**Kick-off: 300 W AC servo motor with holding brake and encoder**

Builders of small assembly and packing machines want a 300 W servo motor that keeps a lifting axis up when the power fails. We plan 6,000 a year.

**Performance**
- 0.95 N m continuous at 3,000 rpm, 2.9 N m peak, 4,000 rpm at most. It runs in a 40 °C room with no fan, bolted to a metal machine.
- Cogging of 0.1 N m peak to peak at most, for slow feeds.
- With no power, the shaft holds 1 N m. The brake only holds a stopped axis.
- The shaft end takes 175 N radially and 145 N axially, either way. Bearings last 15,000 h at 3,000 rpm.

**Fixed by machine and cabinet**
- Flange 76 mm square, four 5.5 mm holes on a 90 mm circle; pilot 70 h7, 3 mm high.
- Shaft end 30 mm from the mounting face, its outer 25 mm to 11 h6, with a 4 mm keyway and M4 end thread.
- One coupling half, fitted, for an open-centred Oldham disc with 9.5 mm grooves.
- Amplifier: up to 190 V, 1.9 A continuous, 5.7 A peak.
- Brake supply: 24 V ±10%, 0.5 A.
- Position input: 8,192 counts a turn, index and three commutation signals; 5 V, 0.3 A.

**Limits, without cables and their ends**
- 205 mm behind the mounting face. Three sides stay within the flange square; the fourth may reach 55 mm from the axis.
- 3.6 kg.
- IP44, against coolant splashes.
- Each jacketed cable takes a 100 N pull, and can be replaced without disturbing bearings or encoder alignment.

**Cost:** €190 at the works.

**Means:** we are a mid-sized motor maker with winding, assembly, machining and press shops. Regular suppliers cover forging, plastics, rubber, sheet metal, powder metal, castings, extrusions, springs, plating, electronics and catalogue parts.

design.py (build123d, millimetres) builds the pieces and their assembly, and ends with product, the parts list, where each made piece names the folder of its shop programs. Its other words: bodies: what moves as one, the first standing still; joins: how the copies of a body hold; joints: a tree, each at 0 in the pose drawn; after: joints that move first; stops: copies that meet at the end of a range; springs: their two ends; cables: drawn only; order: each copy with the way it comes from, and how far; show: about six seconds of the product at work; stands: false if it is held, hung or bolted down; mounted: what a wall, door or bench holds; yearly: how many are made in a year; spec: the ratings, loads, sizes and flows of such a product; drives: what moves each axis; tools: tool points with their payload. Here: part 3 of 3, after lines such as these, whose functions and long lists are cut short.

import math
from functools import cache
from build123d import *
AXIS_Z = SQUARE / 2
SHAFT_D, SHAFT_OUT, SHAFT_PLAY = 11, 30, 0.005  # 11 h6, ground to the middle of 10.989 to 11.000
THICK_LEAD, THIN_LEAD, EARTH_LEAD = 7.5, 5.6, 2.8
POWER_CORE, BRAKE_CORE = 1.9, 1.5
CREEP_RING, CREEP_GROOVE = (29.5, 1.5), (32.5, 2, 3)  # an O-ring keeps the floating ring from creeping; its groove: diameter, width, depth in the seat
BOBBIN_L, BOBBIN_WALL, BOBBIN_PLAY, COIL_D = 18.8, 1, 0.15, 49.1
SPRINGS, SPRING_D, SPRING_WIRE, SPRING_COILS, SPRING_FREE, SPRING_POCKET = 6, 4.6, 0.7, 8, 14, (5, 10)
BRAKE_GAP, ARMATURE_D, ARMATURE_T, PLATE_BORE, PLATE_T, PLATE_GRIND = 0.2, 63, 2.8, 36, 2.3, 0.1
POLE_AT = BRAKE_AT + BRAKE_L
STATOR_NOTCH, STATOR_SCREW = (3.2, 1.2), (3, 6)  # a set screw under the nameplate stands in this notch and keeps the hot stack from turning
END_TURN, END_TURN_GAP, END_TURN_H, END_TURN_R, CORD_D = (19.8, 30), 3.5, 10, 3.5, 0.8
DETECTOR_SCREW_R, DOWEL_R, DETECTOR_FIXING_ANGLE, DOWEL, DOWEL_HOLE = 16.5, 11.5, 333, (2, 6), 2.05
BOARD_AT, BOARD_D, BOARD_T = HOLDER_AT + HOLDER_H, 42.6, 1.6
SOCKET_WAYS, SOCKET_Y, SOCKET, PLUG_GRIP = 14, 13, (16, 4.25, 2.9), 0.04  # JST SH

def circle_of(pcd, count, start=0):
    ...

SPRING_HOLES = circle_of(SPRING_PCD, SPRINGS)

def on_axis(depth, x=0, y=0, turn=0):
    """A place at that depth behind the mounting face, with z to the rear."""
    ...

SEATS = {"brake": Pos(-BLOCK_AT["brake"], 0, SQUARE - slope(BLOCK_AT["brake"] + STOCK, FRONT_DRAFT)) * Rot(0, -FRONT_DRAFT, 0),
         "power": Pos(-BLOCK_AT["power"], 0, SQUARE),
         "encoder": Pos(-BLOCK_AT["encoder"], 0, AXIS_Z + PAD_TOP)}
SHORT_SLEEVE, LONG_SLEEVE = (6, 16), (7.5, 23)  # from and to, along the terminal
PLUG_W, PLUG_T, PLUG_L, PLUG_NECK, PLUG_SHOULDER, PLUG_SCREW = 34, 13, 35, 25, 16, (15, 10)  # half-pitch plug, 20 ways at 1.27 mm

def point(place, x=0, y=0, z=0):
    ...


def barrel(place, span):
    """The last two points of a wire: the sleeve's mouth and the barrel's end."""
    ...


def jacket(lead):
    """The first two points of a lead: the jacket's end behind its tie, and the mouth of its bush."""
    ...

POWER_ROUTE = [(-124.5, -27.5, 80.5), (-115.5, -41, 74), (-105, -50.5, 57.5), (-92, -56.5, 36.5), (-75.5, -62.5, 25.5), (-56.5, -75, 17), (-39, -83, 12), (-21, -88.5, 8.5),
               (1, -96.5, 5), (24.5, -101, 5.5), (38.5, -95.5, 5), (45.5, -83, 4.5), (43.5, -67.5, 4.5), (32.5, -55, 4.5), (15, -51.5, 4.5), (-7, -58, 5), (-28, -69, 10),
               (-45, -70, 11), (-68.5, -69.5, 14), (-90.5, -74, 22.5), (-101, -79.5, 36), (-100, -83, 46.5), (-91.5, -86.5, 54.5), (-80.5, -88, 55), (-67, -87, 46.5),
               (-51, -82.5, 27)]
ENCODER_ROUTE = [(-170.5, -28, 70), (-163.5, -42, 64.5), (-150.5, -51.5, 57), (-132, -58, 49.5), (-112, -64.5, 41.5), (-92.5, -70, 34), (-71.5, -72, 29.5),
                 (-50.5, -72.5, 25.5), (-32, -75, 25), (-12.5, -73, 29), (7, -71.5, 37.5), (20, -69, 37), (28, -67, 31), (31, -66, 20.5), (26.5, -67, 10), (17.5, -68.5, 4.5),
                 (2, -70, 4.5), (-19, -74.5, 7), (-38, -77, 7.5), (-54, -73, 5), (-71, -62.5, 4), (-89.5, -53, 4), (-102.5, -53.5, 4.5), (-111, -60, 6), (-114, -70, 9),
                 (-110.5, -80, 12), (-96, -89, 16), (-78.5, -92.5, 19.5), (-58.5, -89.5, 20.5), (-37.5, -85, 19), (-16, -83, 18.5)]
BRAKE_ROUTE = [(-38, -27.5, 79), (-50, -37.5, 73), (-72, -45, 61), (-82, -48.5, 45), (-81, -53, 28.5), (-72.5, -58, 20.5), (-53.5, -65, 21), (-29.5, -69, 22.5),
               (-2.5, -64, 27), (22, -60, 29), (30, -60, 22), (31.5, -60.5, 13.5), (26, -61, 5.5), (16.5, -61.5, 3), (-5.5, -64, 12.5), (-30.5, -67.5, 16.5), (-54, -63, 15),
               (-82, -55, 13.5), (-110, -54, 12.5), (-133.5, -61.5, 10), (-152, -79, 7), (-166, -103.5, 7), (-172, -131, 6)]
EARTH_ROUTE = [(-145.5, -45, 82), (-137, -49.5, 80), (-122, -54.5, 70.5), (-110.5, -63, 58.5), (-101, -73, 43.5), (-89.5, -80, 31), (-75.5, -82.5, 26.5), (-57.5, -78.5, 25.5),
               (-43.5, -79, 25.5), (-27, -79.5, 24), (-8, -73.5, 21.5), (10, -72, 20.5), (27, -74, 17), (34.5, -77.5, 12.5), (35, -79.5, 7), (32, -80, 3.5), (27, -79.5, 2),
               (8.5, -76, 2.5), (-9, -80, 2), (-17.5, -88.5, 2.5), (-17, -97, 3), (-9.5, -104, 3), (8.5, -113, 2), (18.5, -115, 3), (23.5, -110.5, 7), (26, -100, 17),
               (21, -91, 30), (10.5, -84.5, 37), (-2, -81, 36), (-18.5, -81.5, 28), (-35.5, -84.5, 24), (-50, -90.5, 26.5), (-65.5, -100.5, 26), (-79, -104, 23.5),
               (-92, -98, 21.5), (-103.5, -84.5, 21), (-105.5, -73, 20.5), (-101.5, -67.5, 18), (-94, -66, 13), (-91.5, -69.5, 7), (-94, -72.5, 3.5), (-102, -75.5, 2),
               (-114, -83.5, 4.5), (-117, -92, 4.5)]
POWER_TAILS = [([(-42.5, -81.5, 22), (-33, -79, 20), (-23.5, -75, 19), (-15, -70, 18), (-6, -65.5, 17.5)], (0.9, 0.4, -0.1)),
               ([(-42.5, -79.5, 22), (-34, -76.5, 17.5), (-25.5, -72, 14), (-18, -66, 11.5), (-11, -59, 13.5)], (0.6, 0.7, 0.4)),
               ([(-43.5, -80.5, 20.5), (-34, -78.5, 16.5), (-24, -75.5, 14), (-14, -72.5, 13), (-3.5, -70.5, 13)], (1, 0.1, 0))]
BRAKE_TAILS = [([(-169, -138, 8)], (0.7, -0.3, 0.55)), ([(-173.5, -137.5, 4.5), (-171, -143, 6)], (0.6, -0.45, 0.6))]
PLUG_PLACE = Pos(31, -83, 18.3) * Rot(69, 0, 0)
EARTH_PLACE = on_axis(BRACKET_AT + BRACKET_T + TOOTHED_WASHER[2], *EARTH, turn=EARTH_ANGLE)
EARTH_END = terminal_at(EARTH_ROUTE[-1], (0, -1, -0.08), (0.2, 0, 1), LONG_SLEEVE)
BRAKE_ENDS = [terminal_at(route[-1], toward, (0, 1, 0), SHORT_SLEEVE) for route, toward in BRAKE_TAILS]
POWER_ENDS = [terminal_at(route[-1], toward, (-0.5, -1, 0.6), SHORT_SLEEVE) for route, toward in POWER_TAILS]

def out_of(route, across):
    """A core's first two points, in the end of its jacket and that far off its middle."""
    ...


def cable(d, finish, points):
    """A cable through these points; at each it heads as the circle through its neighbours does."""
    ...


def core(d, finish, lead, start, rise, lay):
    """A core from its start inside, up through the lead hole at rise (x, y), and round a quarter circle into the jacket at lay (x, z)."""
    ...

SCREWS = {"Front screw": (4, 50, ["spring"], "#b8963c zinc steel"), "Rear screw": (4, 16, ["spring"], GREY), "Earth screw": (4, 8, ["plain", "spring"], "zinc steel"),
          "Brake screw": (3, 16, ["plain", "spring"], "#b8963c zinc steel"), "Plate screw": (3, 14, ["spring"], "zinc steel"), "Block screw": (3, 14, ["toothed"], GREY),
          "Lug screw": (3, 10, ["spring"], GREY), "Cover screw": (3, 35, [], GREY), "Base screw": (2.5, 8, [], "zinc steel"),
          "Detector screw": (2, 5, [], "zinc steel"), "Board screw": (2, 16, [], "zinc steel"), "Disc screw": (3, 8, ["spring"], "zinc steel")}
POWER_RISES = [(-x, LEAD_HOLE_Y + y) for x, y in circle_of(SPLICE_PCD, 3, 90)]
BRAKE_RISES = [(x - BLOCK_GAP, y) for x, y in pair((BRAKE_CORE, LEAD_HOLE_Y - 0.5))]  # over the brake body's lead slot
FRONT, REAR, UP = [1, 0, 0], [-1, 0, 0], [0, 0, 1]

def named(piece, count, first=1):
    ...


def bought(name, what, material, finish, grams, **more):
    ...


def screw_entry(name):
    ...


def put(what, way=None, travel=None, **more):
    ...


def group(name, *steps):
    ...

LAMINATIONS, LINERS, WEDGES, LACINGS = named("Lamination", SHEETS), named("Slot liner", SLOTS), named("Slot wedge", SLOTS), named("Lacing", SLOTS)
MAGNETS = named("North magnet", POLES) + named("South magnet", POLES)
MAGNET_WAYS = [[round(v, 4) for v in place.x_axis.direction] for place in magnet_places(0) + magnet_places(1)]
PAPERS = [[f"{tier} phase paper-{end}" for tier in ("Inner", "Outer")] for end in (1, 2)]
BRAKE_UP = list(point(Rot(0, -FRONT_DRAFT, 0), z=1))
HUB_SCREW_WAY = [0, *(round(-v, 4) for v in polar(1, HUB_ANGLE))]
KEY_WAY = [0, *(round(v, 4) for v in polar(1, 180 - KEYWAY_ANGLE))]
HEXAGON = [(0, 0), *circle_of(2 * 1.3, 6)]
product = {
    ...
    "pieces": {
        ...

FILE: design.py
        **{name: {"bought": f"BEARING {size}"} for size, end in ((6201, "Front"), (6200, "Rear")) for name in (f"{end} inner ring", f"{end} outer ring")},
        **{name: screw_entry(name) for name in SCREWS},
        "Stator screw": {"bought": "ISO4026 M{}x{}".format(*STATOR_SCREW), "finish": "blackened steel"},
        **bought("Dowel", "DIN 1474 half-length grooved pin {} x {}".format(*DOWEL), "free-cutting steel 11SMnPb30", "steel", 0.15),
        "Creep ring": {"bought": "ORING {}x{}".format(*CREEP_RING), "material": "rubber NBR"},
        "Clamp screw": {"bought": "ISO4762 M4x12", "finish": "blackened steel"},
    },
    "bodies": {
        "stator": ["Front housing-1"],
        "rotor": ["Shaft-1", "Rotor core-1", *named("Magnet cage", 2), *MAGNETS, "Magnet wrap-1", "Front inner ring-1", "Rear inner ring-1", "Bearing circlip-1", "Brake hub-1", "Key-1", "Hub circlip-1",
                  "Brake disc-1", *named("Brake lining", 2),  # the lined disc also floats along its hub, by the brake's gap
                  "Shim-1", "Disc hub-1", "Code disc-1", "Disc screw-1", "Clamp hub-1", "Clamp screw-1"],
        "armature": ["Armature-1"],
    },
    "joins": [
        *[[a, b, "weld"] for a, b in zip(LAMINATIONS, LAMINATIONS[1:])],
        *[[sheet, "Frame-1", "press"] for sheet in LAMINATIONS[:-5]],  # shrunk into the heated frame; the last sheets lie over its relief
        *[[liner, other, "glue"] for liner in LINERS for other in (LAMINATIONS[0], "Star winding-1")],  # the dipping varnish bonds liners, wedges and winding to every sheet
        *[[wedge, liner, "glue"] for wedge, liner in zip(WEDGES, LINERS)],
        *[[paper, "Star winding-1", "glue"] for paper in PAPERS[0] + PAPERS[1]],
        *[[lacing, "Star winding-1", "tie"] for lacing in LACINGS],
        ["Rotor core-1", "Shaft-1", "press"], ["Front inner ring-1", "Shaft-1", "press"], ["Rear inner ring-1", "Shaft-1", "press"],
        *[[magnet, other, "glue"] for magnet in MAGNETS for other in ("Rotor core-1", "Magnet wrap-1")],
        *[[cage, "Rotor core-1", "glue"] for cage in named("Magnet cage", 2)],
        ["Bearing circlip-1", "Shaft-1", "snap"], ["Hub circlip-1", "Shaft-1", "snap"], ["Shaft seal-1", "Front housing-1", "press"],
        ["Brake coil-1", "Bobbin-1", "linked"], ["Potting-1", "Brake body-1", "glue"], ["Potting-1", "Bobbin-1", "glue"],  # the resin also runs down round the coil
        *[[lining, "Brake disc-1", "glue"] for lining in named("Brake lining", 2)],
        ["Code disc-1", "Disc hub-1", "glue"], ["Pin header-1", "Detector board-1", "solder"], ["Socket strip-1", "Main board-1", "solder"],
        *[[dowel, "Encoder base-1", "press"] for dowel in named("Dowel", 2)], ["Detector chip-1", "Detector board-1", "solder"],
        ["Emitter-1", "Main board-1", "solder"], ["Board socket-1", "Main board-1", "solder"],
        ["Pin header-1", "Socket strip-1", "press"], ["Board plug-1", "Board socket-1", "press"],  # plugged in and held by their spring contacts
        *[[grommet, wall, "press"] for grommet, wall in zip(named("Grommet", 3), ("Front housing-1", "Frame-1", "Encoder cover-1"))],
        ["Nameplate-1", "Frame-1", "glue"], ["Encoder label-1", "Encoder cover-1", "glue"], ["Earth label-1", "Rear bracket-1", "glue"],
        ["Sealant-1", "Brake lead bush-1", "glue"], ["Sealant-1", "Front housing-1", "glue"], ["Clamp hub-1", "Shaft-1", "clamp"],
    ],
    "joints": [
        {"name": "brake", "type": "slide", "on": "stator", "moves": "armature", "at": [-POLE_AT, 0, AXIS_Z], "axis": FRONT, "range": [0, BRAKE_GAP]},
        {"name": "shaft", "type": "hinge", "on": "stator", "moves": "rotor", "at": [0, 0, AXIS_Z], "axis": FRONT, "after": {"brake": BRAKE_GAP}},
    ],
    "stops": [{"joint": "brake", "at": 0, "between": ["Armature-1", "Brake lining-1"]}, {"joint": "brake", "at": BRAKE_GAP, "between": ["Armature-1", "Brake body-1"]}],
    "springs": [{"copy": name, "from": ["stator", list(point(on_axis(POLE_AT - SPRING_POCKET[1], *p)))], "to": ["armature", list(point(on_axis(POLE_AT + BRAKE_GAP, *p)))]}
                for name, p in zip(named("Brake spring", SPRINGS), SPRING_HOLES)],
    "drives": [{"joint": "shaft", "by": ["Star winding-1", "Rotor core-1"], "rated": 0.95, "peak": 2.9, "speed": 4000 * 6, "brake": True}],
    "tools": [{"on": "Shaft-1", "at": [SHAFT_OUT, 0, AXIS_Z], "payload_kg": 17.8}],
    # Supplies, all from the cabinet, which holds the breaker, the overload trip and the brake's fuse; its stop button cuts the amplifier and the brake's 24 V:
    #   200 V class three-phase, 1.9 A rated and 5.7 A peak: amplifier - red terminals - power lead, 3 x 0.75 mm2 - splices - star winding;
    #     the winding takes 129 V at its rating, 148 V idling cold at 4,000 rpm and 178 V for peak torque there, and the amplifier gives up to 190 V
    #   24 V, 0.33 A: brake relay with surge absorber - blue terminals - brake lead, 2 x 0.5 mm2 - splices - brake coil
    #   5 V, 0.3 A: amplifier - plug - encoder lead, seven screened pairs - main board - socket strip and pin header - detector chip, which regulates the emitter;
    #     A, B, Z, U, V and W go back to the amplifier's encoder input as six RS-422 pairs. Lines, drivers, emitter and chip draw 0.23 A
    #   Protective earth: ring terminal - green wire, 1.25 mm2 - its own screw in the rear bracket, on a toothed washer that bites through the paint
    "cables": [
        cable(THICK_LEAD, "#2b2a2b rubber", jacket("power") + POWER_ROUTE),
        cable(THICK_LEAD, "#4a4644 rubber", jacket("encoder") + ENCODER_ROUTE + [point(PLUG_PLACE, x) for x in (-PLUG_L, 8 - PLUG_L)]),
        cable(THIN_LEAD, "#857b72 rubber", jacket("brake") + BRAKE_ROUTE),
        cable(EARTH_LEAD, "#43a87c plastic", barrel(EARTH_PLACE, LONG_SLEEVE)[::-1] + EARTH_ROUTE[:-1] + barrel(EARTH_END, LONG_SLEEVE)),
        *[cable(POWER_CORE, f"{colour} plastic", out_of(POWER_ROUTE, across) + route[:-1] + barrel(end, SHORT_SLEEVE))
          for colour, across, (route, _), end in zip(("red", "white", "black"), circle_of(2.4, 3)[::-1], POWER_TAILS, POWER_ENDS)],
        *[cable(BRAKE_CORE, "#e6cdb4 plastic", out_of(BRAKE_ROUTE, across) + route[:-1] + barrel(end, SHORT_SLEEVE))
          for across, (route, _), end in zip(circle_of(1.8, 2)[::-1], BRAKE_TAILS, BRAKE_ENDS)],
        *[core(POWER_CORE, f"{colour} plastic", "power", point(SEATS["power"], *rise, math.sqrt(END_TURN[1] ** 2 - rise[1] ** 2) - AXIS_Z), rise, (x, 0))
          for colour, rise, x in zip(("red", "white", "black"), POWER_RISES, (0, 2, -2))],
        *[core(BRAKE_CORE, "#e6cdb4 plastic", "brake", point(SEATS["brake"], *rise, COIL_D / 2 + 0.5 - AXIS_Z), rise, (x, 0)) for rise, x in zip(BRAKE_RISES, (-0.8, 0.8))],
        *[core(1.2, f"{colour} plastic", "encoder", point(on_axis(BOARD_AT + BOARD_T + SOCKET[2] / 2), 6 - 2 * k, SOCKET_Y + SOCKET[1] + 1.7), (lay[0], 0.9 * (k - 3) + 1), lay)
          for k, (colour, lay) in enumerate(zip(("red", "blue", "yellow", "green", "white", "orange", "black"), sorted(HEXAGON, key=lambda p: p[1])))],
    ],

    "order": [
        group("stator core", put(LAMINATIONS[0]), *[put(sheet, REAR, 2) for sheet in LAMINATIONS[1:]],
              put(LINERS, REAR, 58), put(WEDGES, REAR, 58), put("Star winding-1", in_place="wound"),  # the coils are wound on formers and drawn into the slots with their wedges
              put(PAPERS[0], FRONT, 10), put(PAPERS[1], REAR, 10), put(LACINGS, in_place="tied")),
        group("wound frame", put("Frame-1"), put("@stator core", FRONT, 94), put("Stator screw-1", UP, 8), put("Grommet-2", UP, 7)),
        group("caged core", put("Rotor core-1"), put("Magnet cage-1", FRONT, 8), put("Magnet cage-2", REAR, 8)),
        # The magnets are laid between the cages' fingers unmagnetised; once wrapped, the rotor is magnetised and balanced to G2.5 with putty
        group("rotor", put("Shaft-1"), put("Key-1", KEY_WAY, 6), put("Brake hub-1", REAR, 125), put("Hub circlip-1", REAR, 115), put("@caged core", REAR, 102),
              *[put(magnet, way, 6) for magnet, way in zip(MAGNETS, MAGNET_WAYS)], put("Magnet wrap-1", in_place="wound"), put(["Rear inner ring-1", "Rear outer ring-1"], REAR, 28)),
        group("coil", put("Bobbin-1"), put("Brake coil-1", in_place="wound")),
        # The linings are bonded oversize, then both faces are ground
        group("lined disc", put("Brake disc-1"), put("Brake lining-1", FRONT, 3), put("Brake lining-2", REAR, 3)),
        # A mandrel centres the disc while the plate is screwed down; the springs then keep it there
        group("brake", put("Brake body-1"), put("@coil", REAR, 22), put("Potting-1", in_place="poured"), put(named("Brake spring", SPRINGS), REAR, 12),
              put("Armature-1", REAR, 5), put(named("Brake spacer", 3), REAR, 6), put("@lined disc", REAR, 8), put("Brake plate-1", REAR, 5), put(named("Plate screw", 3), REAR, 16)),
        group("bracket", put("Rear bracket-1"), put("Wave washer-1", FRONT, 12), put("Creep ring-1", FRONT, 8)),
        group("base", put("Encoder base-1"), put(named("Dowel", 2), REAR, 7)),
        group("detector", put("Detector board-1"), put(["Detector chip-1", "Pin header-1"], REAR, 4)),
        # The disc's ground bore centres it on the hub; it is trimmed under a microscope to 0.005 of run-out before the glue is cured
        group("code wheel", put("Disc hub-1"), put("Code disc-1", FRONT, 8)),
        group("board", put("Main board-1"), put("Board socket-1", REAR, 4), put(["Socket strip-1", "Emitter-1"], FRONT, 6)),
        group("cover", put("Encoder cover-1"), put("Grommet-3", UP, 7)),
        # The shut brake slides on in the open and is turned until its disc takes the hub; only then is the bearing pressed on
        put("@rotor"), put("@brake", FRONT, 84), put(["Front inner ring-1", "Front outer ring-1"], FRONT, 46), put("Bearing circlip-1", FRONT, 35),
        # The housing slides over both with the brake released, and draws the coil's tails through its open lead hole; the grommet follows
        put("Front housing-1", FRONT, 80), put(named("Brake screw", 3), FRONT, 24), put("Grommet-1", BRAKE_UP, 7), put("Shaft seal-1", FRONT, 33),
        put("@wound frame", REAR, 122), put(named("Front screw", 4), FRONT, 56),
        put("@bracket", REAR, 28), put(named("Rear screw", 4), REAR, 22),
        put("@base", REAR, 15), put(named("Base screw", 3), REAR, 12), put("Board insulator-1", REAR, 8), put("@detector", REAR, 8), put(named("Detector screw", 2), REAR, 8),
        put("Shim-1", REAR, 10), put("@code wheel", REAR, 18), put("Emitter holder-1", REAR, 17), put("@board", REAR, 10), put(named("Board screw", 2), REAR, 20),
        # With the encoder running and the rotor held on a pole by direct current, a key through the board turns the wheel to the edge of U, and its screw locks it
        put("Disc screw-1", REAR, 18),
        # Each lead comes as a tested harness with its bush on. The encoder's also carries its grommet, and its plug passes the open lead hole end first;
        # its jacket follows until the plug reaches the board, is drawn back as the cover goes on, and only then takes its tie.
        # The other two are spliced to the coils' tails above the hole, so a lead can be changed under its block
        put("Board plug-1", UP, 6), put("Cover gasket-1", REAR, 26), put("@cover", REAR, 26), put(named("Lug screw", 2) + named("Cover screw", 2), REAR, 42),
        put(named("Brake splice", 2), BRAKE_UP, 10), put(named("Power splice", 3), UP, 10),
        put("Block gasket-1", BRAKE_UP, 4), put(named("Block gasket", 2, 2), UP, 4), put("Brake lead bush-1", BRAKE_UP, 4), put(named("Cable bush", 2), UP, 4),
        put("Brake lead tie-1", BRAKE_UP, 10), put(named("Lead tie", 2), UP, 10),
        put("Outlet block-1", BRAKE_UP, 12), put(named("Outlet block", 2, 2), UP, 12), put(named("Block screw", 3), BRAKE_UP, 18), put(named("Block screw", 6, 4), UP, 18),
        put("Sealant-1", in_place="poured"),
        put("Toothed washer-1", REAR, 6), put(["Earth terminal-1", "Earth sleeve-1"], REAR, 6), put("Earth screw-1", REAR, 10),
        put("Nameplate-1", UP, 4), put(["Encoder label-1", "Earth label-1"], REAR, 4),
        put("Clamp hub-1", FRONT, 26), put("Clamp screw-1", HUB_SCREW_WAY, 22),
        put(["Earth terminal-2", "Earth sleeve-2"], UP, 10),
        *[put([f"{kind} terminal-{k}", f"{kind} sleeve-{k}"], UP, 10) for kind, count in (("Power", 3), ("Brake", 2)) for k in range(count, 0, -1)],
        put(["Plug shell-1", "Plug nose-1", *named("Plug screw", 2)], FRONT, 20), put("Rubber band-1", in_place="wound"),  # looped four times over the folded leads
    ],
    "show": [{"move": {"brake": BRAKE_GAP}, "seconds": 0.3}, {"move": {"shaft": 90}, "seconds": 0.8}, {"move": {"shaft": 180}, "seconds": 0.8},
             {"move": {"shaft": 1080}, "seconds": 2}, {"move": {"shaft": 0}, "seconds": 2}, {"move": {"brake": 0}, "seconds": 0.3}],
    "stands": False,
    "mounted": ["Front housing-1"],
    "spec": {"grams": 3200, "volts": 200, "watts": 300, "ip": 44, "mates": [["Front housing-1", "PCD 90"]],
             "loads": [{"on": "Shaft-1", "newtons": 175, "way": [0, 0, -1], "at": [SHAFT_OUT, 0, AXIS_Z]}, {"on": "Shaft-1", "newtons": 145, "way": REAR, "at": [SHAFT_OUT, 0, AXIS_Z]},
                       {"joint": "shaft", "newton_metres": 2.9}]},
}
